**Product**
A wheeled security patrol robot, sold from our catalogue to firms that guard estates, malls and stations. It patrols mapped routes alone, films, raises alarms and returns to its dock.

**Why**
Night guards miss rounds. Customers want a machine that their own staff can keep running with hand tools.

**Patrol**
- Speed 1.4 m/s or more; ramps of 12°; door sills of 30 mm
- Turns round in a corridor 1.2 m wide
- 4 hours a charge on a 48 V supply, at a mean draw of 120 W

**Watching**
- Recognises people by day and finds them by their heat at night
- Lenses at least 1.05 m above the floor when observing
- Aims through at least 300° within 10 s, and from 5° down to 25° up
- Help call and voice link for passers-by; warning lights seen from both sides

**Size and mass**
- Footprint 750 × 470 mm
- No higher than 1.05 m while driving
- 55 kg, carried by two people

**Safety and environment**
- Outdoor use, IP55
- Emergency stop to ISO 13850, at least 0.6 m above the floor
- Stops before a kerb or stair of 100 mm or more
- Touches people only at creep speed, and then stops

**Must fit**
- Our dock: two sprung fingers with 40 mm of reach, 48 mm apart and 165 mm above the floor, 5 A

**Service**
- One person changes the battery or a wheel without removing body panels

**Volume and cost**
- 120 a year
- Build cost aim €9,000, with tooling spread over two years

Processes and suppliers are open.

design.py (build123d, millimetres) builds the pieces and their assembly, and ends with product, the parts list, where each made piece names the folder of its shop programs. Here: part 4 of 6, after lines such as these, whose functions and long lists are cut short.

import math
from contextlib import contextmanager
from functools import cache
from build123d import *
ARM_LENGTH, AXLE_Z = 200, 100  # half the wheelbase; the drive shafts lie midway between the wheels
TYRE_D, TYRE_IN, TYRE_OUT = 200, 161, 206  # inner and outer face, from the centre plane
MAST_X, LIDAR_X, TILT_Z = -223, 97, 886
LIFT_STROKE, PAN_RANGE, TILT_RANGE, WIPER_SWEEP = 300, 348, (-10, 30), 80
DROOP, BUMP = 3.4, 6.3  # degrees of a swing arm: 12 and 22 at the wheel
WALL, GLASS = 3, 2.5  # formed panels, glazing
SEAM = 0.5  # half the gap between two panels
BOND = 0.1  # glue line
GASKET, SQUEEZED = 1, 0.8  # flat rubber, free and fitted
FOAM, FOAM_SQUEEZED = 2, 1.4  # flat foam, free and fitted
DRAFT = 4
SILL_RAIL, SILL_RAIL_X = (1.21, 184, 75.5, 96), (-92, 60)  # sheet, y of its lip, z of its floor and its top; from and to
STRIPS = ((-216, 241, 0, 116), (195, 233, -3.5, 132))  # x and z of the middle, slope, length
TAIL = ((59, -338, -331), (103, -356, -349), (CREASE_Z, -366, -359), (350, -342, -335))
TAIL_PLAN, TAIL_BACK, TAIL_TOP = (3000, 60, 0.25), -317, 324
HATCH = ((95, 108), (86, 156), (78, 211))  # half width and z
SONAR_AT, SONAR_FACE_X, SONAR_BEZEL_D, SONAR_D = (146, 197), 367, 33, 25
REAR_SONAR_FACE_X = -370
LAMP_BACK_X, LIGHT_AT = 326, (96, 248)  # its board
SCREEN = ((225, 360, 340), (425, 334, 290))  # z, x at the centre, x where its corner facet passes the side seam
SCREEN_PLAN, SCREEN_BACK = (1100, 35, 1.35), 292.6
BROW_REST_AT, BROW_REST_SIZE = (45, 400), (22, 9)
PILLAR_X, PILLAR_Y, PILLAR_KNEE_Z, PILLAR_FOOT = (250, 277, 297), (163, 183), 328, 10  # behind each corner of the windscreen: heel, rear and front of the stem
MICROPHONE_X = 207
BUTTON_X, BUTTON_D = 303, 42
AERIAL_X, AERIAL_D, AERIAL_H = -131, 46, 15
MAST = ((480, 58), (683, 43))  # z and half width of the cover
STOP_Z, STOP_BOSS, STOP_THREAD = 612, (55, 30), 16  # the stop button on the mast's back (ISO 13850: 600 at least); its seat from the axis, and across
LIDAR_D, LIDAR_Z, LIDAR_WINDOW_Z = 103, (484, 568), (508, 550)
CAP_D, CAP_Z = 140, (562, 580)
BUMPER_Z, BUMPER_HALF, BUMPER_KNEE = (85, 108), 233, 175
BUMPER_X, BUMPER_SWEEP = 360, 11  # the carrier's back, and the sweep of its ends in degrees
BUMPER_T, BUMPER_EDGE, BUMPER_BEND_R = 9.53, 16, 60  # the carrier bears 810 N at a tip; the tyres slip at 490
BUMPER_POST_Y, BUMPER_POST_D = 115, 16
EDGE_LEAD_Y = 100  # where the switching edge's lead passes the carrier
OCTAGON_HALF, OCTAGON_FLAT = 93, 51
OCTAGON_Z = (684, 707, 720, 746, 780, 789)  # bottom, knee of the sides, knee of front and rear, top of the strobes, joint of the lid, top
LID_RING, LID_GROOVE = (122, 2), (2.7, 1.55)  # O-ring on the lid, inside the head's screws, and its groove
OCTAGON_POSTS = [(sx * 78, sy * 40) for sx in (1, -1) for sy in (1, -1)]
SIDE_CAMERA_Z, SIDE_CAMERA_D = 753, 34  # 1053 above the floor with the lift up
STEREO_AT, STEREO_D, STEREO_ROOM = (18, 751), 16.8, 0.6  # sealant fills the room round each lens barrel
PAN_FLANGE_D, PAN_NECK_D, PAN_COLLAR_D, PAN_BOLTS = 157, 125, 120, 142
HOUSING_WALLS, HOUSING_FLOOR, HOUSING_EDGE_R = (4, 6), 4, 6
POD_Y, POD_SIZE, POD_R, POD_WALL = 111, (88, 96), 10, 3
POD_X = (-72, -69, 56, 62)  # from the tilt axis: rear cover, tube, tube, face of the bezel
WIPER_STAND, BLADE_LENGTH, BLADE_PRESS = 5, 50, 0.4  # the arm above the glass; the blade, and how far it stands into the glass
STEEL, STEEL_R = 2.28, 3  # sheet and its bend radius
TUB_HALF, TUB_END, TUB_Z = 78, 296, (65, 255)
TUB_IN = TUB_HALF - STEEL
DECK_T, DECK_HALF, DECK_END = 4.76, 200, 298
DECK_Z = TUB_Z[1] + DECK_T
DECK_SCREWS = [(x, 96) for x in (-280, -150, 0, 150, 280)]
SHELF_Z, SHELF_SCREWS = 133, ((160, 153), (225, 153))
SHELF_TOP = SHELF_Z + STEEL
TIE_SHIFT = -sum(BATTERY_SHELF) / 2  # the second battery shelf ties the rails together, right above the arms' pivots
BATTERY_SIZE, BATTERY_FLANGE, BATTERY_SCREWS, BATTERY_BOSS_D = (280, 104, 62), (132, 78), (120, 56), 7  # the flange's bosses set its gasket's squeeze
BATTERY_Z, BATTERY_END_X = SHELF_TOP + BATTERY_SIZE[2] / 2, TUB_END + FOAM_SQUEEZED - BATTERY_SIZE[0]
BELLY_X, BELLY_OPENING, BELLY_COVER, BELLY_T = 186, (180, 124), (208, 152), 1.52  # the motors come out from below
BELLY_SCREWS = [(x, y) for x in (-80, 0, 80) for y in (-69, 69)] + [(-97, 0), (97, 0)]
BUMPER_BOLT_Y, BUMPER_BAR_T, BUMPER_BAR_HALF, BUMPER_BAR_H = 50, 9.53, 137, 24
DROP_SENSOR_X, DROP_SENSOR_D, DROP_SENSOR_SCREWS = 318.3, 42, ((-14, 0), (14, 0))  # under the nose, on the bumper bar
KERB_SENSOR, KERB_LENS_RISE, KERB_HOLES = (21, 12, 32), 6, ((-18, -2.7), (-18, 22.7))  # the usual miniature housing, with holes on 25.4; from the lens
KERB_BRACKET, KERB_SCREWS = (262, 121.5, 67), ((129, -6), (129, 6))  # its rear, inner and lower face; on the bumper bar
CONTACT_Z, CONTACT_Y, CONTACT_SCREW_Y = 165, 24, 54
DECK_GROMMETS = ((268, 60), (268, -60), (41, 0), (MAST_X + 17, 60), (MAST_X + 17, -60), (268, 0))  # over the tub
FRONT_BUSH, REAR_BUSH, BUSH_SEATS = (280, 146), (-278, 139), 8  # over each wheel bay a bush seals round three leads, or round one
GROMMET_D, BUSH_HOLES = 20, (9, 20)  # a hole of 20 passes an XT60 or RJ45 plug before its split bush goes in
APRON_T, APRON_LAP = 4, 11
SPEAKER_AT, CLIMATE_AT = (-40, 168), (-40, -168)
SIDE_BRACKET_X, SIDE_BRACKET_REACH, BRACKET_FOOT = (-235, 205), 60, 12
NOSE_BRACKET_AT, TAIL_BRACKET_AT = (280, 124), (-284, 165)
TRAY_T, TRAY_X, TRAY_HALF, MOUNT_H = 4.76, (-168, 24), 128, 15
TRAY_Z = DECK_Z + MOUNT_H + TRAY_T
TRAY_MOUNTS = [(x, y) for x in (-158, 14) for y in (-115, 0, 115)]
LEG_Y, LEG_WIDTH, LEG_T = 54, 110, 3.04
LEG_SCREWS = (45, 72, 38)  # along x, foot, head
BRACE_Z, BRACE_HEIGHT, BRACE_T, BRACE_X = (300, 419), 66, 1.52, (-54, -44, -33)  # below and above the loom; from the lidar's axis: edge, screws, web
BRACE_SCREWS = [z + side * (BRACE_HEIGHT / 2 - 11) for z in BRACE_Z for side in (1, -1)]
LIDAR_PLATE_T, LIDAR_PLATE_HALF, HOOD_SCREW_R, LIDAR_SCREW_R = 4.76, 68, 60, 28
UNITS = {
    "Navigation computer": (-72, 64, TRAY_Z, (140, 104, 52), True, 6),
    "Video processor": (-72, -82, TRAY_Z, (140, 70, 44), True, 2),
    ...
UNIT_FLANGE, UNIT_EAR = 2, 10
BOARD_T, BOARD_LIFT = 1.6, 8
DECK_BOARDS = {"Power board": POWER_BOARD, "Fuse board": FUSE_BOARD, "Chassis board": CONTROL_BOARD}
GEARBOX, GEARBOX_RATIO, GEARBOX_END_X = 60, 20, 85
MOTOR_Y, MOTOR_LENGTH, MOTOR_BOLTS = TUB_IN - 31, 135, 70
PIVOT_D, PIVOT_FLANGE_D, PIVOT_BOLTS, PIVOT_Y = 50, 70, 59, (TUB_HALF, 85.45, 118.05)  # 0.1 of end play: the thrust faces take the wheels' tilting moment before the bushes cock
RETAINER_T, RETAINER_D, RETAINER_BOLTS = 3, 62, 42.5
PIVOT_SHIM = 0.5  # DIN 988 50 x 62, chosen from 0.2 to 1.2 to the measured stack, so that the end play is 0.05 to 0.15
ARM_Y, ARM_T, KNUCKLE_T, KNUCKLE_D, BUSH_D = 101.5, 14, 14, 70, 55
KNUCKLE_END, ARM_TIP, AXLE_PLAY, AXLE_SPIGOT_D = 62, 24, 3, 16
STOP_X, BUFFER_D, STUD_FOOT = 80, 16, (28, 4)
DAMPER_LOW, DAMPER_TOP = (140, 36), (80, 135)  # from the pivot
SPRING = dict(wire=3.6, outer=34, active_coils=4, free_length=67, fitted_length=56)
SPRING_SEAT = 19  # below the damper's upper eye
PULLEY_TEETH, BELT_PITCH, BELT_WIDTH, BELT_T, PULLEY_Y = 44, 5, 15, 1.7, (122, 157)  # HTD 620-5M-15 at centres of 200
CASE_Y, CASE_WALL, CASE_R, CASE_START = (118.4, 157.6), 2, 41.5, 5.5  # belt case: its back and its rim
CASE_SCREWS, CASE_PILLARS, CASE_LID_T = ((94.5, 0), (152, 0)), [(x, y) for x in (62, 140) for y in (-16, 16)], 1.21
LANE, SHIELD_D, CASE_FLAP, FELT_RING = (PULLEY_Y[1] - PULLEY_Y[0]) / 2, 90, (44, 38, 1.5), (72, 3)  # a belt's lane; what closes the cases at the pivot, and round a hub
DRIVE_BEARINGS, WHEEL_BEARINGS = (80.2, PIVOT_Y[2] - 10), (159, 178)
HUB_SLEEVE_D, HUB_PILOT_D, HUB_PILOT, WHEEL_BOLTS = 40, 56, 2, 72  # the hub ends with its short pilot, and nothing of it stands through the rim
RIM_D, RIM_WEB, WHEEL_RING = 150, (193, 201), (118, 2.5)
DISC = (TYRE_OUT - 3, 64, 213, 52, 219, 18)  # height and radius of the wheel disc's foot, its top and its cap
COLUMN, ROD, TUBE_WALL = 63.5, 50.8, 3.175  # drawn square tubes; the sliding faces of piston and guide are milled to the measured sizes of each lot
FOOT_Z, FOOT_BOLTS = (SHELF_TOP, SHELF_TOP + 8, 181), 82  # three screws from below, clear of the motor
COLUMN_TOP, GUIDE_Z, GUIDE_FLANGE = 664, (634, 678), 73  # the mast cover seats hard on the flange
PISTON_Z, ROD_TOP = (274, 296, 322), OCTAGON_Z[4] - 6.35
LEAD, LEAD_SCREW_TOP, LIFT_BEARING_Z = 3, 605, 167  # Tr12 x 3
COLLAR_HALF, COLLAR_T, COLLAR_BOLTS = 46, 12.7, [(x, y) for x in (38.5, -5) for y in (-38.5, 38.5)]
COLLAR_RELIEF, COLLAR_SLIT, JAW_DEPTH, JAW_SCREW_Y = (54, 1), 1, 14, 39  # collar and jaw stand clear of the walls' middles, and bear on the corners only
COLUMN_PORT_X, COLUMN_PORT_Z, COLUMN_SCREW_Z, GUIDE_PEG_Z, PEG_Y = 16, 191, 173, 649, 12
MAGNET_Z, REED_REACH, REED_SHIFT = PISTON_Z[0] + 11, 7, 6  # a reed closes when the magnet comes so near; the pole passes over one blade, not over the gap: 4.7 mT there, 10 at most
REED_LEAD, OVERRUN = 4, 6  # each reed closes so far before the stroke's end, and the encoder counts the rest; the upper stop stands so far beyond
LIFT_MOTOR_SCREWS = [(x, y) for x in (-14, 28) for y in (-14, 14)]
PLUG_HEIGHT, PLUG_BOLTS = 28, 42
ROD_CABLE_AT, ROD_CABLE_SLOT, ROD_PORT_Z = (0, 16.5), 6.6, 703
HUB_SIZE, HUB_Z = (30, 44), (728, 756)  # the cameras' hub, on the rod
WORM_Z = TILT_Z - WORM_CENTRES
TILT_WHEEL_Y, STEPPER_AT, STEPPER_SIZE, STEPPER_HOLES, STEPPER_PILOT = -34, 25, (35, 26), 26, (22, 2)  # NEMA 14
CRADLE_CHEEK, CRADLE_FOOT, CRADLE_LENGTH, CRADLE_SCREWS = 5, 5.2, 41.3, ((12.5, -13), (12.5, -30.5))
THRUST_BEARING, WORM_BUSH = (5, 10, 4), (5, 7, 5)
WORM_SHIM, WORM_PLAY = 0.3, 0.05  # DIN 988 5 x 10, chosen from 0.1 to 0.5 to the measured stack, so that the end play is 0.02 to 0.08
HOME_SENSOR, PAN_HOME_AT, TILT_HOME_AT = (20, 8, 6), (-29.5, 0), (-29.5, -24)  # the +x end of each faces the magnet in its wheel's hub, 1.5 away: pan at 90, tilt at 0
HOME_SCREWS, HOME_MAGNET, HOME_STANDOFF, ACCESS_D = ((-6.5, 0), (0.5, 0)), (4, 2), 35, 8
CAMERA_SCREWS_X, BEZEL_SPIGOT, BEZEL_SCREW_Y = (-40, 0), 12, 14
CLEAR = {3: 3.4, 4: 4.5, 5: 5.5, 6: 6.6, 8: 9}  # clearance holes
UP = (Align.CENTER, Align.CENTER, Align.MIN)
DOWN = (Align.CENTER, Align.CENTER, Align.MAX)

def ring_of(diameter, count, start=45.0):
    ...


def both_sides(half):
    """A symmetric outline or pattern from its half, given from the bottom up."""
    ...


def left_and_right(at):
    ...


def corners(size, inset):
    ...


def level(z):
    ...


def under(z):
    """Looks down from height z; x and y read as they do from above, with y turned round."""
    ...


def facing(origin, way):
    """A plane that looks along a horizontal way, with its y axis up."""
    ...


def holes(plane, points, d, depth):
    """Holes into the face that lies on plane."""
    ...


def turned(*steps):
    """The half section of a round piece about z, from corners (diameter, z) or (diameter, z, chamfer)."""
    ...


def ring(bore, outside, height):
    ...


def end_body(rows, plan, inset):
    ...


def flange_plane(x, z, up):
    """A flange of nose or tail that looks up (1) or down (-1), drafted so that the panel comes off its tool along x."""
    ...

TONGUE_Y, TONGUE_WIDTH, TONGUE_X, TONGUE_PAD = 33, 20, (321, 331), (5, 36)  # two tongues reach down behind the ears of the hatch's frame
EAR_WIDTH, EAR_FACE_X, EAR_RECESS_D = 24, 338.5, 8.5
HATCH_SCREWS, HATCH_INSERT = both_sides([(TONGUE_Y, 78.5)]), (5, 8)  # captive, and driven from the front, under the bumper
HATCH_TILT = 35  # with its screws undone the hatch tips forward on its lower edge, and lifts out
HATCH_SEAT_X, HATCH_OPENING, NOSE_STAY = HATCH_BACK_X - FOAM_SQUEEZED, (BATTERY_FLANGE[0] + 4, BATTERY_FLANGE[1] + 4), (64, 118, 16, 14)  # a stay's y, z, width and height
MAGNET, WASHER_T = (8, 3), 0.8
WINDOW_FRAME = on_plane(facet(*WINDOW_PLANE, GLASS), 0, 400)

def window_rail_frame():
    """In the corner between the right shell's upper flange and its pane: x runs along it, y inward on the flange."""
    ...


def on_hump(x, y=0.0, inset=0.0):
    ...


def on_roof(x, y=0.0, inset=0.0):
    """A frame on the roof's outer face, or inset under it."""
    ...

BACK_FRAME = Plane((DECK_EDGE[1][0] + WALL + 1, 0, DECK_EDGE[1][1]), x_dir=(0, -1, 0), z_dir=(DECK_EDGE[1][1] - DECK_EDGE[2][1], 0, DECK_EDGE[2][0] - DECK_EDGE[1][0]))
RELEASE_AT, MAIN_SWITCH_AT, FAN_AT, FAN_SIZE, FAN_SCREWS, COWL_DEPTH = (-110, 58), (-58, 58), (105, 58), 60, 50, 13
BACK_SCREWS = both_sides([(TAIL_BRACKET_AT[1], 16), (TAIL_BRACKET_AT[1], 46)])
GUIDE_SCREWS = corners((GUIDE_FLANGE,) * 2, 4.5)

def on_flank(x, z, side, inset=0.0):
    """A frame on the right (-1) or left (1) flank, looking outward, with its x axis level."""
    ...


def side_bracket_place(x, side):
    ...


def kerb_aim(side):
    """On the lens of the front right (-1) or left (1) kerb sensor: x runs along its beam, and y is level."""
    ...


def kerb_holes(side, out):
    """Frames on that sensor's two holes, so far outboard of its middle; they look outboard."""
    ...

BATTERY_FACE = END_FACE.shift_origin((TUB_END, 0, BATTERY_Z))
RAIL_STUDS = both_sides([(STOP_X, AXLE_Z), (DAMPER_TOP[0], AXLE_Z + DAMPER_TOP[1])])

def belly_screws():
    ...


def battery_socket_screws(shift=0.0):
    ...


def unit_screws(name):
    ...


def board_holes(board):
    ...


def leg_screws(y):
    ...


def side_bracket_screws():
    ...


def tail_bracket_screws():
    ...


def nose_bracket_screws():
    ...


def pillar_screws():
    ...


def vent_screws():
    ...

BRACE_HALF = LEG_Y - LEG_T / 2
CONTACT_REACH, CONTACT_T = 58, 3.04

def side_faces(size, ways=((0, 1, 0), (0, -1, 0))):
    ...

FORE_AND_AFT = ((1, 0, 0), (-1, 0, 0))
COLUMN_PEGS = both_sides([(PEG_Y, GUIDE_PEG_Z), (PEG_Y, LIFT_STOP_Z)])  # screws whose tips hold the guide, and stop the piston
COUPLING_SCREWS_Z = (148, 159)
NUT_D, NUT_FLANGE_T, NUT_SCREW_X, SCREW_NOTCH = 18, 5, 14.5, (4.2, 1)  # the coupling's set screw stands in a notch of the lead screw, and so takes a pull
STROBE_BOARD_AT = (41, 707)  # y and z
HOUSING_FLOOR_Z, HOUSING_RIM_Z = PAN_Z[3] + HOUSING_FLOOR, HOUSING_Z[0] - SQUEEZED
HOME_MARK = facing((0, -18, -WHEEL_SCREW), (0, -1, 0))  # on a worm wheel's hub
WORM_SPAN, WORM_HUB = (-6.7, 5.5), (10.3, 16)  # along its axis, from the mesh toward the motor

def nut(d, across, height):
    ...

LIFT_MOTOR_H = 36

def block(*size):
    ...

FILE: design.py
def camera_block(window, size, lens_d):
    """About the middle of its pod; it stands on the pod's floor."""
    floor = POD_WALL - POD_SIZE[1] / 2
    with BuildPart() as camera:
        with BuildSketch(Plane.YZ.offset(18)), Locations(window):
            RectangleRounded(*size[1:], 4)
        extrude(amount=-size[0])
        with BuildSketch(Plane.YZ.offset(18)), Locations(window):
            Circle(lens_d / 2)
        extrude(amount=POD_X[3] - 5 - 18)
        with Locations((sum(CAMERA_SCREWS_X) / 2, 0, floor)):
            Box(56, 24, 20, align=UP)
        holes(under(floor), [(x, 0) for x in CAMERA_SCREWS_X], 3, 8)
    return camera.part


def cable_bush(hole, length, bore, seats=((0, 0),)):
    with BuildPart() as rubber:
        revolve(turned((0, -length), (hole + 0.4, -length, 0.5), (hole + 0.4, 0), (hole + 4, 0), (hole + 4, 1.5), (0, 1.5)), Axis.Z)
        holes(level(1.5), seats, bore, length + 1.5)
    return rubber.part


def weld_nut():
    """Its collar centres it in the sheet."""
    with BuildPart() as body:
        add(nut(6, 11, 5))
        with Locations((0, 0, -0.7)):
            add(ring(6, 7.9, 0.7))
    return body.part


def grommet():
    with BuildPart() as rubber:
        revolve(turned((16, -2), (GROMMET_D - 1, -2), (GROMMET_D + 1.4, 0), (GROMMET_D, 0), (GROMMET_D, DECK_T), (25, DECK_T), (25, DECK_T + 2), (16, DECK_T + 2)), Axis.Z)
    return rubber.part


def rubber_mount():
    with BuildPart() as mount:
        revolve(turned((0, -4), (4, -4, 0.4), (4, 0), (15, 0), (13, MOUNT_H / 2), (15, MOUNT_H), (4, MOUNT_H), (4, MOUNT_H - 6), (0, MOUNT_H - 6)), Axis.Z)
    return mount.part


def vented_unit(height):
    """Speaker or climate sensor: it looks down through the deck."""
    with BuildPart() as unit:
        add(block(52, 52, UNIT_FLANGE))
        Cone(22, 15, height, align=UP)
        holes(level(UNIT_FLANGE), [(21, 21), (-21, -21)], CLEAR[4], UNIT_FLANGE)
    return unit.part


def drop_sensor():
    """Its ear lies on the bumper bar, at z = 0; x is across and y up."""
    with BuildPart() as sensor:
        with Locations((0, -6, 0)):
            Box(40, 28, 4, align=UP)
        with Locations(Plane((0, TUB_Z[0] - sum(BUMPER_Z) / 2, DROP_SENSOR_X - TUB_END - BUMPER_BAR_T), x_dir=(1, 0, 0), z_dir=(0, 1, 0))):
            Cylinder(DROP_SENSOR_D / 2, 14, align=UP)
        holes(level(4), DROP_SENSOR_SCREWS, CLEAR[4], 4)
    return sensor.part


def kerb_sensor():
    """Its lens lies on the origin, and looks along x."""
    length, width, height = KERB_SENSOR
    with BuildPart() as sensor:
        with Locations((-0.5, 0, -KERB_LENS_RISE)):
            Box(length, width, height, align=(Align.MAX, Align.CENTER, Align.MIN))
        with Locations(Plane.YZ):
            Cylinder(3, 0.5, align=DOWN)
        holes(Plane.XZ.offset(width / 2), KERB_HOLES, 3.2, width)
    return sensor.part


def stop_button():
    with BuildPart() as button:
        revolve(turned((0, -17), (STOP_THREAD, -17, 1), (STOP_THREAD, 0), (22, 0), (22, 5), (14, 6), (14, 11), (29, 11), (29, 16), (19, 19.5), (0, 20)), Axis.Z)
    return button.part


def blanking_plug():
    with BuildPart() as rubber:
        revolve(turned((0, -HOUSING_WALLS[0]), (ACCESS_D + 0.4, -HOUSING_WALLS[0], 0.5), (ACCESS_D + 0.4, 0), (ACCESS_D + 4, 0), (ACCESS_D + 4, 1.2, 0.5), (0, 1.2)), Axis.Z)
    return rubber.part


def wiper_blade():
    """A lip on a backing strip, and the bow spring that presses it on the glass."""
    half, back, top = BLADE_LENGTH / 2, 2.6, WIPER_STAND + BLADE_PRESS
    with BuildPart() as blade:
        with BuildSketch(Plane.YZ):
            Polygon(*both_sides([(half, back - 1.2), (half, back + 0.4), (6, top)]), align=None)
            Polygon(*both_sides([(half - 4, back), (6, top - 0.6)]), align=None, mode=Mode.SUBTRACT)
        extrude(amount=1.5, both=True)
        Box(1.2, BLADE_LENGTH, back - 1.2, align=UP)
    return blade.part


def fan_cowl():
    """Open below: rain and jets don't reach the slots. The fan's screws hold it."""
    with BuildPart() as cowl:
        Box(FAN_SIZE + 10, FAN_SIZE + 6, COWL_DEPTH, align=UP)
        with Locations((0, -3, 0)):
            Box(FAN_SIZE + 4, FAN_SIZE + 6, COWL_DEPTH - 1.5, align=UP, mode=Mode.SUBTRACT)
        with Locations(*corners((FAN_SCREWS,) * 2, 0)):
            Cylinder(4, COWL_DEPTH, align=UP)
        holes(level(COWL_DEPTH), corners((FAN_SCREWS,) * 2, 0), 3.8, COWL_DEPTH)
    return cowl.part


def fan():
    with BuildPart() as frame:
        add(block(FAN_SIZE, FAN_SIZE, 20))
        holes(level(20), [(0, 0)], FAN_SIZE - 4, 20)
        Cylinder(12, 20, align=UP)
        with PolarLocations(0, 4, 45):
            Box(FAN_SIZE / 2, 3, 3, align=(Align.MIN, Align.CENTER, Align.MIN))
        holes(level(20), corners((FAN_SCREWS,) * 2, 0), 2.9, 20)
    return frame.part


def fan_filter():
    """It fills the cowl, and its notched corners catch on the cowl's posts. Pinched, it pulls out from below for washing."""
    with BuildPart() as mat:
        Box(FAN_SIZE + 4, FAN_SIZE, COWL_DEPTH - 1.5, align=UP)
        with Locations(*corners((FAN_SIZE + 2,) * 2, 0)):
            Box(20, 20, COWL_DEPTH, align=UP, mode=Mode.SUBTRACT)
    return mat.part


def home_sensor():
    with BuildPart() as sensor:
        add(block(*HOME_SENSOR))
        holes(level(HOME_SENSOR[2]), HOME_SCREWS, CLEAR[3], HOME_SENSOR[2])
    return sensor.part


# ================================================================ where each copy stands, on which body, and the order of assembly
PLACES, BODIES, JOINS = {}, {"frame": []}, []
ORDERS = [[]]
ABOVE, BELOW, AHEAD, BEHIND = (0, 0, 1), (0, 0, -1), (1, 0, 0), (-1, 0, 0)
SIDES = {"right": -1, "left": 1}
ENDS = {"front": 1, "rear": -1}
SCREW_STANDARDS = {"cap": "ISO4762", "button": "ISO7380", "countersunk": "ISO10642", "set": "ISO4026", "tapping": "TAPPING"}
SCREWS = {}


def numbers(vector):
    return [round(v, 4) + 0.0 for v in vector]


def copy(piece, place, body="frame"):
    PLACES.setdefault(piece, []).append(place.location if isinstance(place, Plane) else place)
    name = f"{piece}-{len(PLACES[piece])}"
    BODIES.setdefault(body, []).append(name)
    return name


def step(names, way, travel, **how):
    ORDERS[-1].append({"put": list(names), **({"from": numbers(way), "travel": travel} if way else {}), **how})


def put(piece, place, way, travel=60, body="frame", join=None, **how):
    """One copy, put from that way; join is (the other copy, how they are joined)."""
    name = copy(piece, place, body)
    step([name], way, travel, **how)
    if join:
        JOINS.append([name, *join])
    return name


def put_all(piece, plane, points, travel=30, body="frame"):
    names = [copy(piece, plane.location * Pos(*p), body) for p in points]
    step(names, plane.z_dir, travel)
    return names


def screw_piece(kind, d, length):
    piece = f"{kind.capitalize()} screw {'' if kind == 'tapping' else 'M'}{d}x{length}"
    SCREWS[piece] = f"{SCREW_STANDARDS[kind]} {piece.split()[-1]}"
    return piece


def screws(kind, d, length, plane, points=((0, 0),), body="frame", travel=None):
    """Screws whose heads bear on plane. Every machine screw has a nylon locking patch, and every set screw locking compound."""
    return put_all(screw_piece(kind, d, length), plane, points, travel or length + 2, body)


def press_in(piece, plane, points, host):
    """Clinch nuts or bushes, into the face of host that lies on plane."""
    JOINS.extend([name, host, "press"] for name in put_all(piece, plane, points, 8))


def gasket(piece, plane, body="frame", travel=20):
    """On the face that lies on plane; it has its free thickness, and so stands into both faces."""
    return put(piece, along(plane, (SQUEEZED - GASKET) / 2), plane.z_dir, travel, body)


def bearing(kind, place, way, seat, shaft_body, seat_body="frame", travel=60):
    """Both rings in one step; the outer one is pressed into seat, if one is named. Gives the inner ring."""
    inner, outer = copy(f"Bearing {kind} inner ring", place, shaft_body), copy(f"Bearing {kind} outer ring", place, seat_body)
    step([inner, outer], way, travel)
    if seat:
        JOINS.append([outer, seat, "press"])
    return inner


@contextmanager
def aside(name, way, travel, **how):
    """What is built on the bench, and then put as one."""
    ORDERS.append([])
    yield
    steps = ORDERS.pop()
    ORDERS[-1].append({"group": name, "steps": steps})
    step([f"@{name}"], way, travel, **how)


def with_nut(piece, plane, grip, body="frame"):
    """A part through a panel that is grip thick, and its nut behind."""
    name = put(piece, plane, plane.z_dir, 55, body)
    put("Panel nut", plane.offset(-grip - 4), -plane.z_dir, 26, body)
    return name


def along(frame, z):
    """The frame moved along its own z."""
    return frame.offset(z)


def back_of(plane, depth=0.0):
    """The plane that looks the other way, depth behind; its x axis stays."""
    return Plane(plane.origin - plane.z_dir * depth, x_dir=plane.x_dir, z_dir=-plane.z_dir)


def axle_frame(x, z, side):
    """On the centre plane, looking outward; x stays forward."""
    return Plane((x, 0, z), x_dir=AHEAD, z_dir=(0, side, 0))


MAST_AXIS = Pos(MAST_X, 0, 0)
JOINTS, COUPLES, LOOPS, SPRINGS, STOPS, DRIVES, WHEELS, BENDS = [], [], [], [], [], [], [], []


def joint(name, kind, on, at, axis, moves=None, **more):
    JOINTS.append({"name": name, "type": kind, "on": on, "moves": moves or name, "at": numbers(at), "axis": numbers(axis), **more})


def mast_plane(plane):
    return Plane(MAST_AXIS * plane.location)


def fit_tub():
    pan = put("Belly pan", Pos(), None)
    inside = lambda end, z: facing((end * (TUB_END - STEEL), 0, z), (-end, 0, 0))
    for end in ENDS.values():
        JOINS.extend([name, pan, "weld"] for name in put_all("Weld nut", inside(end, sum(BUMPER_Z) / 2), both_sides([(BUMPER_BOLT_Y, 0)])))  # projection-welded
    press_in("Clinch nut M4", inside(1, BATTERY_Z), corners(BATTERY_SCREWS, 0), pan)
    press_in("Clinch nut M4", inside(-1, CONTACT_Z), both_sides([(CONTACT_SCREW_Y, 0)]), pan)
    press_in("Clinch nut M4", level(TUB_Z[0] + STEEL), belly_screws(), pan)
    for name, side in SIDES.items():
        with aside(f"{name} rail", (0, side, 0), 60):
            rail = put("Side rail", Rot(0, 0, 90 - 90 * side), None, join=(pan, "weld"))  # MIG fillets, stitched and sealed
            press_in("Clinch nut M5", under(TUB_Z[1] - STEEL), [(x, -side * y) for x, y in DECK_SCREWS], rail)
            for x, z in RAIL_STUDS:
                put("Rail stud", axle_frame(x, z, side), (0, side, 0), 30, join=(rail, "weld"))  # a fillet round its foot
    press_in("Small cable bush", inside(-1, CONTACT_Z), both_sides([(CONTACT_Y, 0)]), pan)

def fit_gearmotor(name, side):
    centre = along(axle_frame(0, AXLE_Z, side), MOTOR_Y)
    face = Plane((GEARBOX_END_X, side * MOTOR_Y, AXLE_Z), x_dir=ABOVE, z_dir=BEHIND)
    with aside(f"{name} gearmotor", ABOVE, 220):
        parts = [copy("Gearbox", centre), copy("Gearbox output", centre, f"{name} drive"), copy("Gearbox input", face, f"{name} rotor")]
        step(parts, None, 0)
        motor = [copy("Drive motor", face), copy("Drive motor rotor", face, f"{name} rotor")]
        step(motor, AHEAD, 40)
        screws("cap", 4, 16, back_of(face, 8), ring_of(MOTOR_BOLTS, 4))
    joint(f"{name} drive", "hinge", "frame", centre.origin, (0, 1, 0))
    joint(f"{name} rotor", "hinge", "frame", face.origin, AHEAD)
    COUPLES.append({"follows": f"{name} rotor", "drive": f"{name} drive", "ratio": GEARBOX_RATIO * side, "between": [parts[2], parts[1]], "unit": True})
    # 0.8 N m x 20 x 0.92. 1.6 m/s is 3060 rpm at the motor, and 1.8 m/s 3440. A spot turn takes 18 N m on dry paving, and 27 on a rough slope.
    DRIVES.append({"joint": f"{name} drive", "by": motor, "rated": 14.7, "peak": 29, "speed": 1030, "brake": True})

    frame, drive = axle_frame(0, AXLE_Z, side), f"{name} drive"
    with aside(f"{name} pivot", frame.z_dir, 80):
        put("Pivot housing", frame, None)
        shaft = put("Drive shaft", frame, -frame.z_dir, 90, drive)
        for z in DRIVE_BEARINGS:
            JOINS.append([bearing("6003", along(frame, z), frame.z_dir, None, drive, travel=85), shaft, "press"])
            if z == DRIVE_BEARINGS[0]:
                put("Drive inner spacer", along(frame, z + 10), frame.z_dir, 75, drive)
                put("Drive outer spacer", along(frame, z + 10), frame.z_dir, 75)
        put("Key", centre.location * Pos(7, 0, 0), AHEAD, 20, drive)
    screws("cap", 4, 16, along(frame, PIVOT_Y[1] - 4.3), ring_of(PIVOT_BOLTS, 4))


def fit_shelf_nuts(shelf, way=1, shift=0.0):
    for side in SIDES.values():
        press_in("Clinch nut M5", facing((shift, side * (TUB_IN - BOND - STEEL), 0), (0, -side, 0)), [(side * way * x, z) for x, z in SHELF_SCREWS], shelf)


def fit_shelf_screws(way=1, shift=0.0):
    for side in SIDES.values():
        screws("button", 5, 8, facing((shift, side * TUB_HALF, 0), (0, side, 0)), [(-side * way * x, z) for x, z in SHELF_SCREWS])


def fit_battery_shelves():
    for k, shift in enumerate((0, TIE_SHIFT), 1):
        with aside(f"battery shelf {k}", ABOVE, 140):
            plate = put("Battery shelf", Pos(shift, 0, 0), None)
            fit_shelf_nuts(plate, shift=shift)
            if shift:
                press_in("Clinch nut M4", under(SHELF_Z), battery_socket_screws(), plate)
                put("Battery socket", Pos(BATTERY_END_X, 0, SHELF_TOP), ABOVE, 50)
                screws("cap", 4, 8, level(SHELF_TOP + 3), battery_socket_screws())
        fit_shelf_screws(shift=shift)


def fit_belly_covers():
    for end in ENDS.values():
        floor = under(TUB_Z[0]).shift_origin((end * BELLY_X, 0, TUB_Z[0]))
        gasket("Belly gasket", floor)
        cover = put("Belly cover", along(floor, SQUEEZED), BELOW, 20)
        press_in("Drain valve", along(floor, SQUEEZED + BELLY_T), [(0, 0)], cover)
        screws("button", 4, 8, along(floor, SQUEEZED + BELLY_T), BELLY_SCREWS)


def fit_lift():
    at = lambda z: mast_plane(level(z))
    with aside("lift", ABOVE, 170):
        fit_shelf_nuts(put("Lift shelf", Pos(), None), -1)
        with aside("lead screw", ABOVE, 40):
            foot = put("Lift foot", MAST_AXIS, None)
            inner = bearing("6000", at(LIFT_BEARING_Z), ABOVE, None, "lead screw", travel=20)
            put("Bore circlip 26", at(LIFT_BEARING_Z + 8), ABOVE, 12, join=(foot, "snap"))
            spindle = put("Lead screw", MAST_AXIS, ABOVE, 35, "lead screw", join=(inner, "press"))
            put("Lift coupling", MAST_AXIS, BELOW, 40, "lead screw")
            screws("set", 4, 5, mast_plane(facing((0, 10 - SCREW_NOTCH[1], COUPLING_SCREWS_Z[1]), (0, 1, 0))), body="lead screw")
        screws("cap", 5, 10, mast_plane(under(SHELF_Z)), ring_of(FOOT_BOLTS, 3, 60))
        motor = [copy("Lift motor", at(SHELF_Z)), copy("Lift motor shaft", at(SHELF_Z), "lead screw")]
        step(motor, BELOW, 30)
        screws("cap", 3, 45, mast_plane(under(SHELF_Z - LIFT_MOTOR_H)), LIFT_MOTOR_SCREWS)
        screws("set", 4, 6, mast_plane(facing((0, 9.5, COUPLING_SCREWS_Z[0]), (0, 1, 0))), body="lead screw", travel=30)
        column = put("Lift column", MAST_AXIS, ABOVE, 470)
        put("Cable bush", mast_plane(facing((COLUMN_PORT_X, COLUMN / 2, COLUMN_PORT_Z), (0, 1, 0))), (0, 1, 0), 10, join=(column, "press"))
        for face in side_faces(COLUMN, FORE_AND_AFT):
            screws("button", 5, 10, mast_plane(face), [(0, COLUMN_SCREW_Z)])
        with aside("lift rod", ABOVE, 440):  # the motor winds it down the screw
            put("Lift piston", MAST_AXIS, None, body="lift")
            bronze = put("Lead nut", at(PISTON_Z[0]), BELOW, 30, "lift")
            screws("cap", 4, 16, mast_plane(under(PISTON_Z[0] - NUT_FLANGE_T)), both_sides([(NUT_SCREW_X, 0)]), "lift")
            put("Magnet", mast_plane(facing((0, MAGNET[1] + 0.5 - (COLUMN - 2 * TUBE_WALL - 0.3) / 2, MAGNET_Z), (0, -1, 0))), (0, -1, 0), 10, "lift")  # the column's wall shuts it in
            put("Cable tie", MAST_AXIS * Pos(*ROD_CABLE_AT, PISTON_Z[2]), ABOVE, 10, "lift")  # on the mast's cable: the coil hangs from it
            put("Lift rod", MAST_AXIS, ABOVE, 35, "lift")
            put("Rod plug", at(ROD_TOP - PLUG_HEIGHT), ABOVE, 35, "lift")
            for face in side_faces(ROD, FORE_AND_AFT):
                screws("countersunk", 3, 10, mast_plane(face), [(-16, PISTON_Z[1] + 13), (16, PISTON_Z[1] + 13), (0, ROD_TOP - PLUG_HEIGHT / 2)], "lift")
    fit_shelf_screws(-1)
    joint("lift", "slide", "frame", (MAST_X, 0, PISTON_Z[1]), ABOVE, range=[0, LIFT_STROKE + OVERRUN])
    joint("lead screw", "hinge", "frame", (MAST_X, 0, LIFT_BEARING_Z), ABOVE)
    COUPLES.append({"follows": "lead screw", "drive": "lift", "ratio": -360 / LEAD, "between": [spindle, bronze], "unit": True})
    # 0.4 N m at 470 rpm, lead 3, efficiency 0.34; the screw locks itself. Going down the current is held to 0.43 A: 60 N, so a hand under the head (80 N) bears 140, until the encoder shows the stall and the lift backs off.
    DRIVES.append({"joint": "lift", "by": motor, "rated": 280, "peak": 510, "speed": 23})
    return column


def limit_switch_place(rise):
    """The piston's magnet works it through the column's wall."""
    return mast_plane(facing((REED_SHIFT, -COLUMN / 2, MAGNET_Z + rise), (0, -1, 0)))


def e_clip(frame, z, body="frame"):
    put("E-clip", along(frame, z), -frame.x_dir, 14, body)


def fit_corner(end_name, end, side_name, side):
    """A swing arm with its stop and its damper."""
    name, out = f"{end_name} {side_name}", Vector(0, side, 0)
    arm_body, hub = f"{name} arm", axle_frame(end * ARM_LENGTH, AXLE_Z, side)
    stop, top, low = (axle_frame(end * x, AXLE_Z + z, side) for x, z in ((STOP_X, 0), DAMPER_TOP, DAMPER_LOW))
    buffer = put("Rubber buffer", along(stop, ARM_Y - 6), out, 30)
    e_clip(stop, ARM_Y + 6.2)
    place = Plane((0, side * ARM_Y, AXLE_Z), x_dir=(end, 0, 0), z_dir=(0, -end, 0))
    with aside(arm_body, out, 70):
        arm = put("Swing arm", place, None, body=arm_body)
        put("Pivot bush", along(place, -KNUCKLE_T - 0.5), -place.z_dir, 25, arm_body, join=(arm, "press"))
        put("Stub axle", hub, out, 40, arm_body)
        put("Washer M10", back_of(along(hub, ARM_Y - ARM_T / 2)), -out, 20, arm_body)
        put("Lock nut M10", back_of(along(hub, ARM_Y - ARM_T / 2 - 3)), -out, 20, arm_body)
        screws("cap", 5, 30, facing((end * (ARM_LENGTH + ARM_TIP), side * ARM_Y, AXLE_Z), (end, 0, 0)), body=arm_body)
    joint(f"{name} suspension", "hinge", "frame", place.origin, (0, -end, 0), arm_body, range=[-DROOP, BUMP])
    STOPS.extend({"joint": f"{name} suspension", "at": angle, "between": [arm, buffer]} for angle in (-DROOP, BUMP))

    eye, foot = (along(frame, ARM_Y).origin for frame in (top, low))
    up = (eye - foot).normalized()
    strut = Plane(eye, x_dir=Vector(0, 1, 0).cross(up), z_dir=up)
    with aside(f"{name} damper", out, 70, turn={"at": numbers(eye), "axis": [0, -end, 0], "angle": 32}):
        step([copy("Damper", strut, f"{name} damper"), copy("Damper rod", strut, f"{name} damper rod")], None, 0)
        spring = put("Coil spring", along(strut, -SPRING_SEAT - SPRING["fitted_length"]), up, 95, f"{name} damper")
        put("Spring collar", along(strut, -SPRING_SEAT), up, 35, f"{name} damper")
    e_clip(top, ARM_Y + 6.2)
    put("Damper pin", low, out, 40, f"{name} damper rod")
    e_clip(Plane(low.origin, x_dir=BELOW, z_dir=out), ARM_Y - 12.9, f"{name} damper rod")
    joint(f"{name} damper", "hinge", "frame", eye, (0, 1, 0))
    joint(f"{name} damper rod", "slide", f"{name} damper", eye, up, range=[-10, 17])
    LOOPS.append({"between": [f"{name} damper rod", arm_body], "at": numbers(foot), "axis": [0, 1, 0]})
    SPRINGS.append({"copy": spring, "from": [f"{name} damper", numbers(eye - up * SPRING_SEAT)], "to": [f"{name} damper rod", numbers(eye - up * (SPRING_SEAT + SPRING["fitted_length"]))]})


def fit_running_gear(side_name, side):
    frame, drive = axle_frame(0, AXLE_Z, side), f"{side_name} drive"
    out = frame.z_dir
    for end_name, end in sorted(ENDS.items(), key=lambda item: item[1] * side):  # the arm whose knuckle lies inboard goes first
        fit_corner(end_name, end, side_name, side)
        if end * side < 0:
            put("Thrust washer", along(frame, ARM_Y - 0.5), out, 70)
    put("Pivot shim", along(frame, PIVOT_Y[2] - PIVOT_SHIM), out, 50)
    put("Pivot retainer", along(frame, PIVOT_Y[2]), out, 50)
    screws("countersunk", 3, 8, along(frame, PIVOT_Y[2] + RETAINER_T), ring_of(RETAINER_BOLTS, 4, 0))
    lanes = {end_name: Plane(frame.origin, x_dir=(end, 0, 0), z_dir=out) for end_name, end in ENDS.items()}
    cases, drivers = {}, {}
    for end_name, lane in lanes.items():
        cases[end_name] = put("Belt case", lane, out, 100, f"{end_name} {side_name} arm")
        screws("button", 4, 20, along(lane, CASE_Y[0] + CASE_WALL), CASE_SCREWS, f"{end_name} {side_name} arm")
    draft, middle = math.tan(math.radians(1)), (CASE_Y[1] - CASE_Y[0]) / 2
    roof = Plane((0, side * (CASE_Y[0] + middle), AXLE_Z + CASE_R + middle * draft + BOND), x_dir=AHEAD, z_dir=(0, -side * draft, 1))
    BENDS.append([put("Case flap", roof, out, 50, f"front {side_name} arm", join=(cases["front"], "glue")), cases["rear"]])
    put("Pulley spacer", along(frame, PIVOT_Y[2]), out, 50, drive)
    put("Key", frame.location * Pos(8.5, 0, sum(PULLEY_Y) / 2), None, body=drive, path=[[6, 0, 0], [0, side * 50, 0]])
    for k, (end_name, lane) in enumerate(lanes.items()):  # each belt is laid round its flanged pulley on the bench, and goes into the empty case with it
        with aside(f"{end_name} {side_name} belt", out, 50):
            drivers[end_name] = (put("Drive pulley", along(frame, PULLEY_Y[0] + k * LANE), None, body=drive),
                                 put("Belt", along(lane, PULLEY_Y[0] + (k + 0.5) * LANE), None, body=f"{end_name} {side_name} arm", in_place="threaded"))
    for end_name, end in ENDS.items():  # with the axle slid inward, the plain wheel pulley enters the slack loop
        name, hub = f"{end_name} {side_name}", axle_frame(end * ARM_LENGTH, AXLE_Z, side)
        wheel, arm = f"{name} wheel", f"{name} arm"
        with aside(f"{name} hub", out, 90):
            shell = put("Wheel hub", hub, None, body=wheel)
            for z in WHEEL_BEARINGS:
                bearing("6004", along(hub, z), out, shell, arm, wheel)
                if z == WHEEL_BEARINGS[0]:
                    put("Wheel inner spacer", along(hub, z + 12), out, 45, arm)
                    put("Wheel outer spacer", along(hub, z + 12), out, 45, wheel)
            put("Bore circlip 42", along(hub, WHEEL_BEARINGS[1] + 12), out, 18, wheel, join=(shell, "snap"))
            put("Lip seal", along(hub, PULLEY_Y[0] - 4), -out, 10, wheel, join=(shell, "press"))
            felt = put("Felt ring", along(hub, CASE_Y[1] + CASE_LID_T), -out, 50, arm)  # it is pressed home once the belt is tight
            put("Belt lid", along(lanes[end_name], CASE_Y[1]), -out, 50, arm, join=(felt, "glue"))
            put("Key", hub.location * Pos(HUB_SLEEVE_D / 2, 0, sum(PULLEY_Y) / 2), AHEAD, 30, wheel)
            follower = put("Wheel pulley", along(hub, PULLEY_Y[0]), -out, 45, wheel)
            put("Shaft circlip 40", along(hub, PULLEY_Y[0] - 1.75), -out, 10, wheel, join=(shell, "snap"))
        put("Shaft washer", along(hub, WHEEL_BEARINGS[1] + 12), out, 20, arm)
        screws("cap", 6, 16, along(hub, WHEEL_BEARINGS[1] + 15), body=arm)
        screws("tapping", 3.5, 9.5, along(lanes[end_name], CASE_Y[1] + CASE_LID_T), CASE_PILLARS, arm)
        joint(wheel, "hinge", arm, along(hub, TYRE_IN).origin, (0, 1, 0))
        COUPLES.append({"follows": wheel, "drive": drive, "between": [follower, drivers[end_name][0]], "belt": drivers[end_name][1]})
    put("Shaft washer", along(frame, PULLEY_Y[1]), out, 10, drive)
    put("Pulley shield", along(frame, PULLEY_Y[1] + 3), out, 10, drive)
    screws("cap", 6, 16, along(frame, PULLEY_Y[1] + 3 + CASE_LID_T), body=drive)
    for end_name, end in ENDS.items():
        wheel, hub = f"{end_name} {side_name} wheel", axle_frame(end * ARM_LENGTH, AXLE_Z, side)
        with aside(wheel, out, 60):
            rim = put("Wheel rim", hub, None, body=wheel)
            WHEELS.append([wheel, put("Tyre", hub, out, 55, wheel, join=(rim, "glue"))])
        screws("countersunk", 6, 20, along(hub, RIM_WEB[1]), ring_of(WHEEL_BOLTS, 4), wheel)
        put("Wheel O-ring", along(hub, (RIM_WEB[1] + DISC[0]) / 2), out, 15, wheel)
        put("Wheel disc", hub, out, 20, wheel)


def bumper_frame(end_name):
    """At the back of the carrier: y outward, z up."""
    return Pos(ENDS[end_name] * BUMPER_X, 0, sum(BUMPER_Z) / 2) * Rot(0, 0, -90 * ENDS[end_name])


def fit_tub_ends():
    for end_name, end in ENDS.items():
        wall = facing((end * TUB_END, 0, sum(BUMPER_Z) / 2), (end, 0, 0))
        turn = Rot(0, 0, 90 - 90 * end)
        with aside(f"{end_name} bumper bar", wall.z_dir, 45):
            put("Bumper bar", wall, None)
            put_all("Bumper post", along(wall, BUMPER_BAR_T), both_sides([(BUMPER_POST_Y, 0)]), 10)
            screws("button", 6, 20, back_of(wall), both_sides([(BUMPER_POST_Y, 0)]))
            for side_name, side in SIDES.items():
                put(f"Kerb bracket {side_name}", turn, -wall.z_dir, 20)
                heads = [Plane(turn * head.location) for head in kerb_holes(side, KERB_SENSOR[1] / 2)]
                put("Kerb sensor", turn * kerb_aim(side).location, heads[0].z_dir, 20)
                for head in heads:
                    screws("tapping", 2.9, 19, head)
            screws("tapping", 3.5, 19, along(wall, BUMPER_BAR_T), both_sides(KERB_SCREWS))
        screws("cap", 6, 18, along(wall, BUMPER_BAR_T), both_sides([(BUMPER_BOLT_Y, 0)]))
    put("Battery gasket", BATTERY_FACE, AHEAD, 20, join=("Belly pan-1", "glue"))
    bar = facing((TUB_END + BUMPER_BAR_T, 0, sum(BUMPER_Z) / 2), AHEAD)
    put("Drop sensor", bar, AHEAD, 30)
    screws("cap", 4, 12, along(bar, 4), DROP_SENSOR_SCREWS)
    wall = facing((-TUB_END, 0, CONTACT_Z), BEHIND)
    put("Contact block", wall, BEHIND, 20)
    screws("cap", 4, 10, along(wall, 5), both_sides([(CONTACT_SCREW_Y, 0)]))
    put_all("Charging contact", along(wall, CONTACT_REACH), both_sides([(CONTACT_Y, 0)]), 10)
    screws("tapping", 2.9, 9.5, along(wall, CONTACT_REACH + CONTACT_T), both_sides([(CONTACT_Y - 13, 0), (CONTACT_Y + 13, 0)]))


def fit_unit(name):
    x, y, z, *_ = UNITS[name]
    put(name, Pos(x, y, z), ABOVE, 90)
    screws("cap", 4, 6, level(z + UNIT_FLANGE), unit_screws(name))


def fit_deck(column):
    top = level(DECK_Z)
    with aside("deck", ABOVE, 540):
        deck = put("Deck plate", level(TUB_Z[1]), None)
        put("Splash apron", level(TUB_Z[1] - APRON_T), BELOW, 20, join=(deck, "glue"))
        put("Column collar", mast_plane(top), ABOVE, 20)
        screws("cap", 5, 25, mast_plane(along(top, COLLAR_T)), COLLAR_BOLTS)
        put_all("Lock nut M5", mast_plane(under(TUB_Z[1])), COLLAR_BOLTS, 12)
    screws("button", 5, 10, top, [(x, side * y) for x, y in DECK_SCREWS for side in (1, -1)])  # the deck lies on a bead of sealant, which is not drawn
    for name in put_all("Grommet", level(TUB_Z[1]), DECK_GROMMETS, 15):
        JOINS.append([name, deck, "snap"])
    press_in("Front deck bush", top, left_and_right(FRONT_BUSH), deck)
    press_in("Rear deck bush", top, left_and_right(REAR_BUSH), deck)
    put("Collar jaw", mast_plane(top), BEHIND, 45, join=(column, "clamp"))
    screws("cap", 5, 25, mast_plane(facing((-COLUMN / 2 - JAW_DEPTH, 0, DECK_Z + COLLAR_T / 2), BEHIND)), both_sides([(JAW_SCREW_Y, 0)]))
    for rise in (REED_LEAD - REED_REACH, LIFT_STROKE - REED_LEAD + REED_REACH):
        put("Limit switch", limit_switch_place(rise), (0, -1, 0), 12, join=(column, "glue"))
    put("Lift guide", MAST_AXIS, ABOVE, 150)
    for face in side_faces(COLUMN, FORE_AND_AFT):
        screws("button", 3, 5, mast_plane(face), COLUMN_PEGS)
    for name, at in (("Speaker", SPEAKER_AT), ("Climate sensor", CLIMATE_AT)):
        put(name, Pos(*at, DECK_Z), ABOVE, 40)
    screws("cap", 4, 6, along(top, UNIT_FLANGE), vent_screws())
    for name, layout in DECK_BOARDS.items():
        put_all("Board spacer", top, board_holes(layout), 10)
        put(name, Pos(*layout[0], DECK_Z + BOARD_LIFT), ABOVE, 40)
        screws("cap", 3, 14, along(top, BOARD_LIFT + BOARD_T), board_holes(layout))
    for name, unit in UNITS.items():
        if unit[2] == DECK_Z:
            fit_unit(name)
    put_all("Rubber mount", top, TRAY_MOUNTS, 10)
    with aside("tray", ABOVE, 90):
        put("Electronics tray", level(TRAY_Z - TRAY_T), None)
        for name, unit in UNITS.items():
            if unit[2] == TRAY_Z:
                fit_unit(name)
    screws("button", 4, 10, level(TRAY_Z), TRAY_MOUNTS)
    with aside("lidar stand", ABOVE, 90):
        for name, side in SIDES.items():
            with aside(f"{name} lidar leg", (0, side, 0), 60):
                leg = put("Lidar leg", Pos(LIDAR_X, 0, DECK_Z) * Rot(0, 0, 90 - 90 * side), None)
                press_in("Clinch nut M4", under(LIDAR_Z[0] - LIDAR_PLATE_T - LEG_T), [(x, -y) for x, y in leg_screws(LEG_SCREWS[2]) if y * side > 0], leg)
            for k, z in enumerate(BRACE_Z if side < 0 else ()):
                with aside(f"lidar brace {k + 1}", (0, 1, 0), 60):
                    brace = put("Lidar brace", Pos(LIDAR_X, 0, z), None)
                    for way in SIDES.values():
                        inside = facing((LIDAR_X + BRACE_X[1], way * (BRACE_HALF - BRACE_T), 0), (0, -way, 0))
                        press_in("Clinch nut M4", inside, [(0, at) for at in BRACE_SCREWS[2 * k:2 * k + 2]], brace)
            screws("button", 4, 8, facing((LIDAR_X + BRACE_X[1], side * (BRACE_HALF + LEG_T), 0), (0, side, 0)), [(0, z) for z in BRACE_SCREWS])
    screws("button", 4, 8, along(top, LEG_T), leg_screws(LEG_SCREWS[1]))
    seat = Plane((LIDAR_X, 0, LIDAR_Z[0]))
    with aside("lidar", ABOVE, 30):
        put("Lidar plate", along(seat, -LIDAR_PLATE_T), None)
        scanner = put("Lidar", seat, ABOVE, 20)
        screws("cap", 4, 10, back_of(seat, LIDAR_PLATE_T), ring_of(2 * LIDAR_SCREW_R, 3, 0))
    screws("countersunk", 4, 10, level(LIDAR_Z[0]), leg_screws(LEG_SCREWS[2]))
    return scanner


def fit_sonars(panel, x):
    for y, z in both_sides([SONAR_AT]):
        face = facing((x, y, z), (math.copysign(1, x), 0, 0))
        put("Sonar bezel", face, face.z_dir, 30, join=(panel, "glue"))
        with_nut("Sonar", along(face, -6), 18)


def fit_light_board(plane, seat, body="frame", travel=8):
    """plane lies on the seat and looks the way the light goes. The board is lacquered, and stuck on with tape that peels off."""
    put("Light board", along(plane, -BOARD_T), -plane.z_dir, travel, body, join=(seat, "glue"))


def fit_shells():
    """The upright seams get a bead of silicone, which is not drawn."""
    with aside("nose", AHEAD, 100):
        nose = put("Nose panel", Pos(), None)
        frame = put("Hatch frame", Pos(), BEHIND, 70, join=(nose, "glue"))
        put("Hatch gasket", Plane.YZ.offset(HATCH_SEAT_X), AHEAD, 40, join=(frame, "glue"))
        put_all("Retaining washer", facing((TONGUE_X[1] + WASHER_T + 0.2, 0, 0), BEHIND), HATCH_SCREWS, 10)
        put("Nose filter", Plane.YZ.offset(DECK_END - 0.5), BEHIND, 20, join=(nose, "glue"))
        fit_sonars(nose, SONAR_FACE_X)
        for side_name, side in SIDES.items():
            put("Nose bracket", Pos(NOSE_BRACKET_AT[0], side * NOSE_BRACKET_AT[1], TUB_Z[1]), BEHIND, 70, join=(nose, "glue"))
            put(f"Corner seal {side_name}", Pos(), (0, side, 0), 30, join=(nose, "glue"))
            light = put(f"Front light {side_name}", Pos(), ABOVE, 50, join=(nose, "glue"))
            fit_light_board(facing((LAMP_BACK_X, side * LIGHT_AT[0], LIGHT_AT[1]), AHEAD), light)
        screen = put("Windscreen", Pos(), ABOVE, 60)
        JOINS.extend([screen, f"Front light {side_name}-1", "glue"] for side_name in SIDES)
        for side_name in SIDES:
            put(f"Screen seal {side_name}", Pos(), (-1, 0, math.tan(math.radians(DRAFT))), 50, join=(screen, "glue"))
            put(f"Pillar {side_name}", Pos(), BEHIND, 70, join=(screen, "glue"))
        put("Brow seal", Pos(), AHEAD, 30, join=(screen, "glue"))
        for y, z in both_sides([BROW_REST_AT]):
            point, normal = end_body(SCREEN, SCREEN_PLAN, 0).find_intersection_points(Axis((400, y, z), BEHIND))[0]
            put("Brow rest", facing(point + normal * BOND, normal), normal, 15, join=(screen, "glue"))
    screws("tapping", 3.5, 19, level(DECK_Z), nose_bracket_screws())
    screws("cap", 4, 14, level(DECK_Z + PILLAR_FOOT), pillar_screws())
    with aside("tail", BEHIND, 110):
        tail = put("Tail panel", Pos(), None)
        fit_sonars(tail, REAR_SONAR_FACE_X)
        for side in SIDES.values():
            put("Tail bracket", Pos(0, side * TAIL_BRACKET_AT[1], 0), AHEAD, 50, join=(tail, "glue"))
        ledge = flange_plane(TAIL[3][1], TAIL_TOP, 1)
        put("Tail seal", Plane(ledge.intersect(Axis((BACK_FRAME.origin.X - 2, 0, 0), ABOVE)), x_dir=(0, 1, 0), z_dir=ledge.z_dir), ABOVE, 20, join=(tail, "glue"))
    screws("cap", 4, 16, level(DECK_Z + BRACKET_FOOT), tail_bracket_screws())
    for side_name, side in SIDES.items():
        with aside(f"{side_name} side", (0, side, 0), 90):
            shell = put(f"Side shell {side_name}", Pos(), None)
            for (x, z, slope, _), piece in zip(STRIPS, ("Rear light strip", "Front light strip")):
                face = Plane(on_flank(x, z, side).location * Rot(0, 0, -side * slope))
                lens = put(piece, face, -face.z_dir, 40, join=(shell, "glue"))
                fit_light_board(along(face, -WALL - BOND - 5), lens, travel=35)
            for x in SIDE_BRACKET_X:
                put("Side bracket", side_bracket_place(x, side), (0, -side, 0), 40, join=(shell, "glue"))
            put("Sill rail", Pos(sum(SILL_RAIL_X) / 2, 0, 0) * Rot(0, 0, 90 - 90 * side), (0, -side, 0), 45, join=(shell, "glue"))
            pane = WINDOW_FRAME if side < 0 else mirrored_frame(along(WINDOW_FRAME, GLASS))
            corner = window_rail_frame()
            rail = put("Window rail", corner if side < 0 else mirrored_frame(corner).location * Rot(0, 180, 0), ABOVE, 30, join=(shell, "glue"))
            window = put("Side window", pane, (0, side, 0.3), 30, join=(shell, "glue"))
            JOINS.append([window, rail, "glue"])
            put(f"Window seal {side_name}", Pos(), (0, side, 0), 20, join=(window, "glue"))
            put(f"Deck seal {side_name}", Pos(), ABOVE, 20, join=(shell, "glue"))
    screws("cap", 4, 16, level(DECK_Z + BRACKET_FOOT), side_bracket_screws())
    for end_name, end in ENDS.items():
        with aside(f"{end_name} bumper", (end, 0, 0), 40):
            carrier = put("Bumper carrier", bumper_frame(end_name), None)
            put("Small cable bush", bumper_frame(end_name) * facing((EDGE_LEAD_Y, 0, 0), (0, -1, 0)).location, (-end, 0, 0), 10, join=(carrier, "press"))
        screws("countersunk", 6, 20, facing((end * (BUMPER_X + BUMPER_T), 0, sum(BUMPER_Z) / 2), (end, 0, 0)), both_sides([(BUMPER_POST_Y, 0)]))
        put("Safety edge", bumper_frame(end_name), (end, 0, 0), 40, join=(carrier, "glue"))

def fit_battery():
    """From the front of the finished robot, as in service."""
    flange = along(BATTERY_FACE, FOAM_SQUEEZED)
    put("Battery", flange, AHEAD, 400)
    put_all("Sealing washer", along(flange, 3), corners(BATTERY_SCREWS, 0), 10)
    screws("cap", 4, 10, along(flange, 3 + WASHER_T), corners(BATTERY_SCREWS, 0))
    edge = (BUMPER_X - 3, 0, HATCH[0][1] + SEAM)
    with aside("hatch", None, 0, turn={"at": numbers(edge), "axis": [0, 1, 0], "angle": HATCH_TILT}, path=[[5, 0, 4], [40, 0, 40], [50, 0, 0]]):
        hatch = put("Hatch", Pos(), None)
        for y, z in HATCH_SCREWS:
            tongue = put("Hatch tongue", Pos(0, y, 0), BEHIND, 30, join=(hatch, "glue"))
            press_in("Insert M4", facing((TONGUE_X[0], y, z), BEHIND), [(0, 0)], tongue)
    screws("cap", 4, 16, Plane.YZ.offset(EAR_FACE_X), HATCH_SCREWS)


def mirrored_frame(plane):
    """For a flat piece turned over onto the other side: its x and y are mirrored, so its z looks the other way."""
    origin, x_dir, z_dir = (Vector(v.X, -v.Y, v.Z) for v in (plane.origin, plane.x_dir, plane.z_dir))
    return Plane(origin, x_dir=x_dir, z_dir=-z_dir)


def fit_roof(scanner):
    outside = along(BACK_FRAME, WALL)
    spot = lambda plane, at: plane.shift_origin(plane.from_local_coords(at))
    gasket("Rod wiper", mast_plane(level(GUIDE_Z[1] - SQUEEZED)), travel=110)
    with aside("mast cover", ABOVE, 310):
        cover = put("Mast cover", MAST_AXIS, None)
        put("Mast tape", MAST_AXIS, ABOVE, 210, join=(cover, "glue"))
        seat = mast_plane(facing((-STOP_BOSS[0], 0, STOP_Z), BEHIND))
        put("Stop button", seat, BEHIND, 25)
        put("Stop button nut", along(seat, -WALL - 3), AHEAD, 20)
    screws("countersunk", 3, 14, mast_plane(level(MAST[1][0])), GUIDE_SCREWS)
    with aside("rear deck", None, 0, path=[[0, 0, 70], [-260, 0, 0]]):
        deck = put("Rear deck", Pos(), None)
        for name in SIDES:
            put(f"Seam strip {name}", Pos(), BELOW, 120, join=(deck, "glue"))
        put("Back panel", BACK_FRAME, BELOW, 140, join=(deck, "glue"))
        with_nut("Release switch", spot(outside, RELEASE_AT), WALL)
        with_nut("Main switch", spot(outside, MAIN_SWITCH_AT), WALL)
        vent = spot(BACK_FRAME, FAN_AT)
        put("Fan", back_of(vent), -vent.z_dir, 30)
        for piece in ("Fan filter", "Fan cowl"):
            put(piece, along(vent, WALL), Vector(-1, 0, -0.4).normalized(), 60)
        screws("tapping", 3.5, 32, along(vent, WALL + COWL_DEPTH), corners((FAN_SCREWS,) * 2, 0))
    screws("tapping", 3.5, 13, outside, BACK_SCREWS)
    put("Lidar O-ring", Pos(LIDAR_X, 0, LIDAR_Z[0] + 3), ABOVE, 90, join=(scanner, "press"))
    with aside("hood", ABOVE, 400):
        hood = put("Hood", Pos(), None)
        put("Hood saddle", Pos(), BELOW, 110, join=(hood, "glue"))
        with_nut("Aerial", on_hump(AERIAL_X), WALL)
        face = on_roof(BUTTON_X)
        step([copy(piece, along(face, z)) for piece, z in (("Help button", 0), ("Help button ring", 2), ("Help button cap", 2))], face.z_dir, 40)
        put("Panel nut", along(face, -WALL - 4.07), -face.z_dir, 30)
        put("Microphone", back_of(on_roof(MICROPHONE_X), WALL + BOND), -on_roof(MICROPHONE_X).z_dir, 20, join=(hood, "glue"))
    heads = [(LIDAR_X + x, y, on_hump(LIDAR_X + x).origin.Z + WASHER_T + 0.08) for x, y in ring_of(2 * HOOD_SCREW_R, 4, 0)]
    put_all("Sealing washer", level(-WASHER_T), heads, 10)
    bolts = [screws("button", 4, 18, Plane(at))[0] for at in heads]
    with aside("plinth", ABOVE, 90):
        plinth = put("Lidar plinth", Pos(), None)
        for (x, y, z), bolt in zip(heads, bolts):
            magnet = put("Magnet", Pos(x, y, z + 2.2), BELOW, 15, join=(plinth, "glue"))
            JOINS.append([magnet, bolt, "magnet"])
    with aside("lidar cap", ABOVE, 20):
        cap = put("Lidar cap", Pos(LIDAR_X, 0, CAP_Z[0]), None)
        grip = put("Lidar O-ring", Pos(LIDAR_X, 0, (CAP_Z[0] + LIDAR_Z[1]) / 2), BELOW, 10, join=(cap, "press"))
    JOINS.append([grip, scanner, "press"])


def fit_surround():
    at = lambda z: mast_plane(level(z))
    with aside("surround module", ABOVE, 100):
        housing = put("Surround housing", MAST_AXIS, None, body="lift")
        for piece, side in (("Blue strobe lens", -1), ("Red strobe lens", 1)):
            seat = mast_plane(facing((0, side * STROBE_BOARD_AT[0], STROBE_BOARD_AT[1]), (0, side, 0)))
            put("Light board", seat, ABOVE, 100, "lift", join=(housing, "glue"))
            put(piece, MAST_AXIS * Rot(0, 0, 90 + 90 * side), (0, side, 0), 55, "lift", join=(housing, "glue"))
        for face in side_faces(2 * OCTAGON_HALF, ((0, 1, 0), (0, -1, 0), (-1, 0, 0))):
            with_nut("Surround camera", mast_plane(face.shift_origin(face.origin + Vector(0, 0, SIDE_CAMERA_Z))), WALL, "lift")
        put("Stereo camera", mast_plane(facing((OCTAGON_HALF - WALL, 0, STEREO_AT[1]), AHEAD)), None, body="lift", join=(housing, "glue"), path=[[-5, 0, 0], [0, 0, 50]])
    put("Large cable bush", mast_plane(facing((ROD / 2, 0, ROD_PORT_Z), AHEAD)), None, body="lift", join=("Lift rod-1", "press"), path=[[8, 0, 0], [0, 0, 95]])
    put("Camera hub", MAST_AXIS * Pos((ROD + HUB_SIZE[0]) / 2, 0, HUB_Z[0]), ABOVE, 60, "lift", join=("Lift rod-1", "glue"))
    put("Head carrier", at(ROD_TOP), ABOVE, 15, "lift")
    screws("countersunk", 5, 14, at(OCTAGON_Z[4]), ring_of(PLUG_BOLTS, 4), "lift")
    screws("tapping", 3.5, 16, at(OCTAGON_Z[4]), OCTAGON_POSTS, "lift")
    put("Surround gasket", at(OCTAGON_Z[4] - (FOAM + FOAM_SQUEEZED) / 2), ABOVE, 15, "lift")
    lid = put("Surround lid", MAST_AXIS, ABOVE, 15, "lift")
    JOINS.extend([sleeve, lid, "glue"] for sleeve in put_all("Lid sleeve", at(OCTAGON_Z[4]), ring_of(PAN_BOLTS, 4), 15, "lift"))
    put("Lid O-ring", at(OCTAGON_Z[5] - LID_GROOVE[1] + LID_RING[1] / 2), ABOVE, 10, "lift")


def fit_worm_drive(name, place, mesh_way, wheel, ratio, **how):
    """A stepper with its worm, in its cradle; mesh_way points from the worm to the wheel."""
    drive, body = Plane(MAST_AXIS * place), f"{name} worm"
    face = Plane(drive.origin, x_dir=drive.x_dir, z_dir=-drive.y_dir)
    worm = Plane(along(face, STEPPER_AT).origin, x_dir=mesh_way, z_dir=drive.y_dir)
    with aside(f"{name} motor", how.pop("way", None), 110, **how):
        cradle = put("Worm cradle", drive, None, body="pan")
        put("Worm bush", along(face, CRADLE_LENGTH - WORM_BUSH[2]), face.z_dir, 10, "pan", join=(cradle, "press"))
        spiral = put("Worm", worm, ABOVE, 30, body)
        for z in (WORM_HUB[1], WORM_SPAN[0] - THRUST_BEARING[2]):
            put("Thrust bearing", along(worm, z), ABOVE, 30, "pan")
        put("Worm shim", along(worm, WORM_SPAN[0] - THRUST_BEARING[2] - WORM_SHIM), ABOVE, 30, "pan")
        motor = [copy("Stepper motor", face, "pan"), copy("Stepper rotor", Plane(face.origin, x_dir=-worm.x_dir, z_dir=face.z_dir), body)]
        step(motor, drive.y_dir, 50)
        screws("button", 3, 8, along(face, CRADLE_CHEEK), corners((STEPPER_HOLES,) * 2, 0), "pan")
        screws("set", 3, 4, Plane(worm.from_local_coords((0, 6, sum(WORM_HUB) / 2)), z_dir=worm.y_dir), body=body)
    foot = along(drive, HOUSING_FLOOR_Z - WORM_Z + CRADLE_FOOT)
    put_all("Washer M4", foot, CRADLE_SCREWS, 10, "pan")
    screws("cap", 4, 10, along(foot, WASHER_T), CRADLE_SCREWS, "pan")
    joint(body, "hinge", "pan", worm.origin, worm.z_dir)
    COUPLES.append({"follows": body, "drive": name, "ratio": ratio, "between": [spiral, wheel]})
    DRIVES.append({"joint": name, "by": motor, "rated": 2, "peak": 2.6, "speed": {"pan": 45, "tilt": 25}[name]})  # 0.11 N m x 48 x 0.4; the worm locks itself


def fit_worm_wheel(name, place, travel, body):
    with aside(f"{name} wheel", ABOVE, travel):
        wheel = put("Worm wheel", place, None, body=body)
        mark = Plane(place.location * HOME_MARK.location)
        put("Home magnet", along(mark, -HOME_MAGNET[1] - 0.2), mark.z_dir, 10, body, join=(wheel, "glue"))
    return wheel
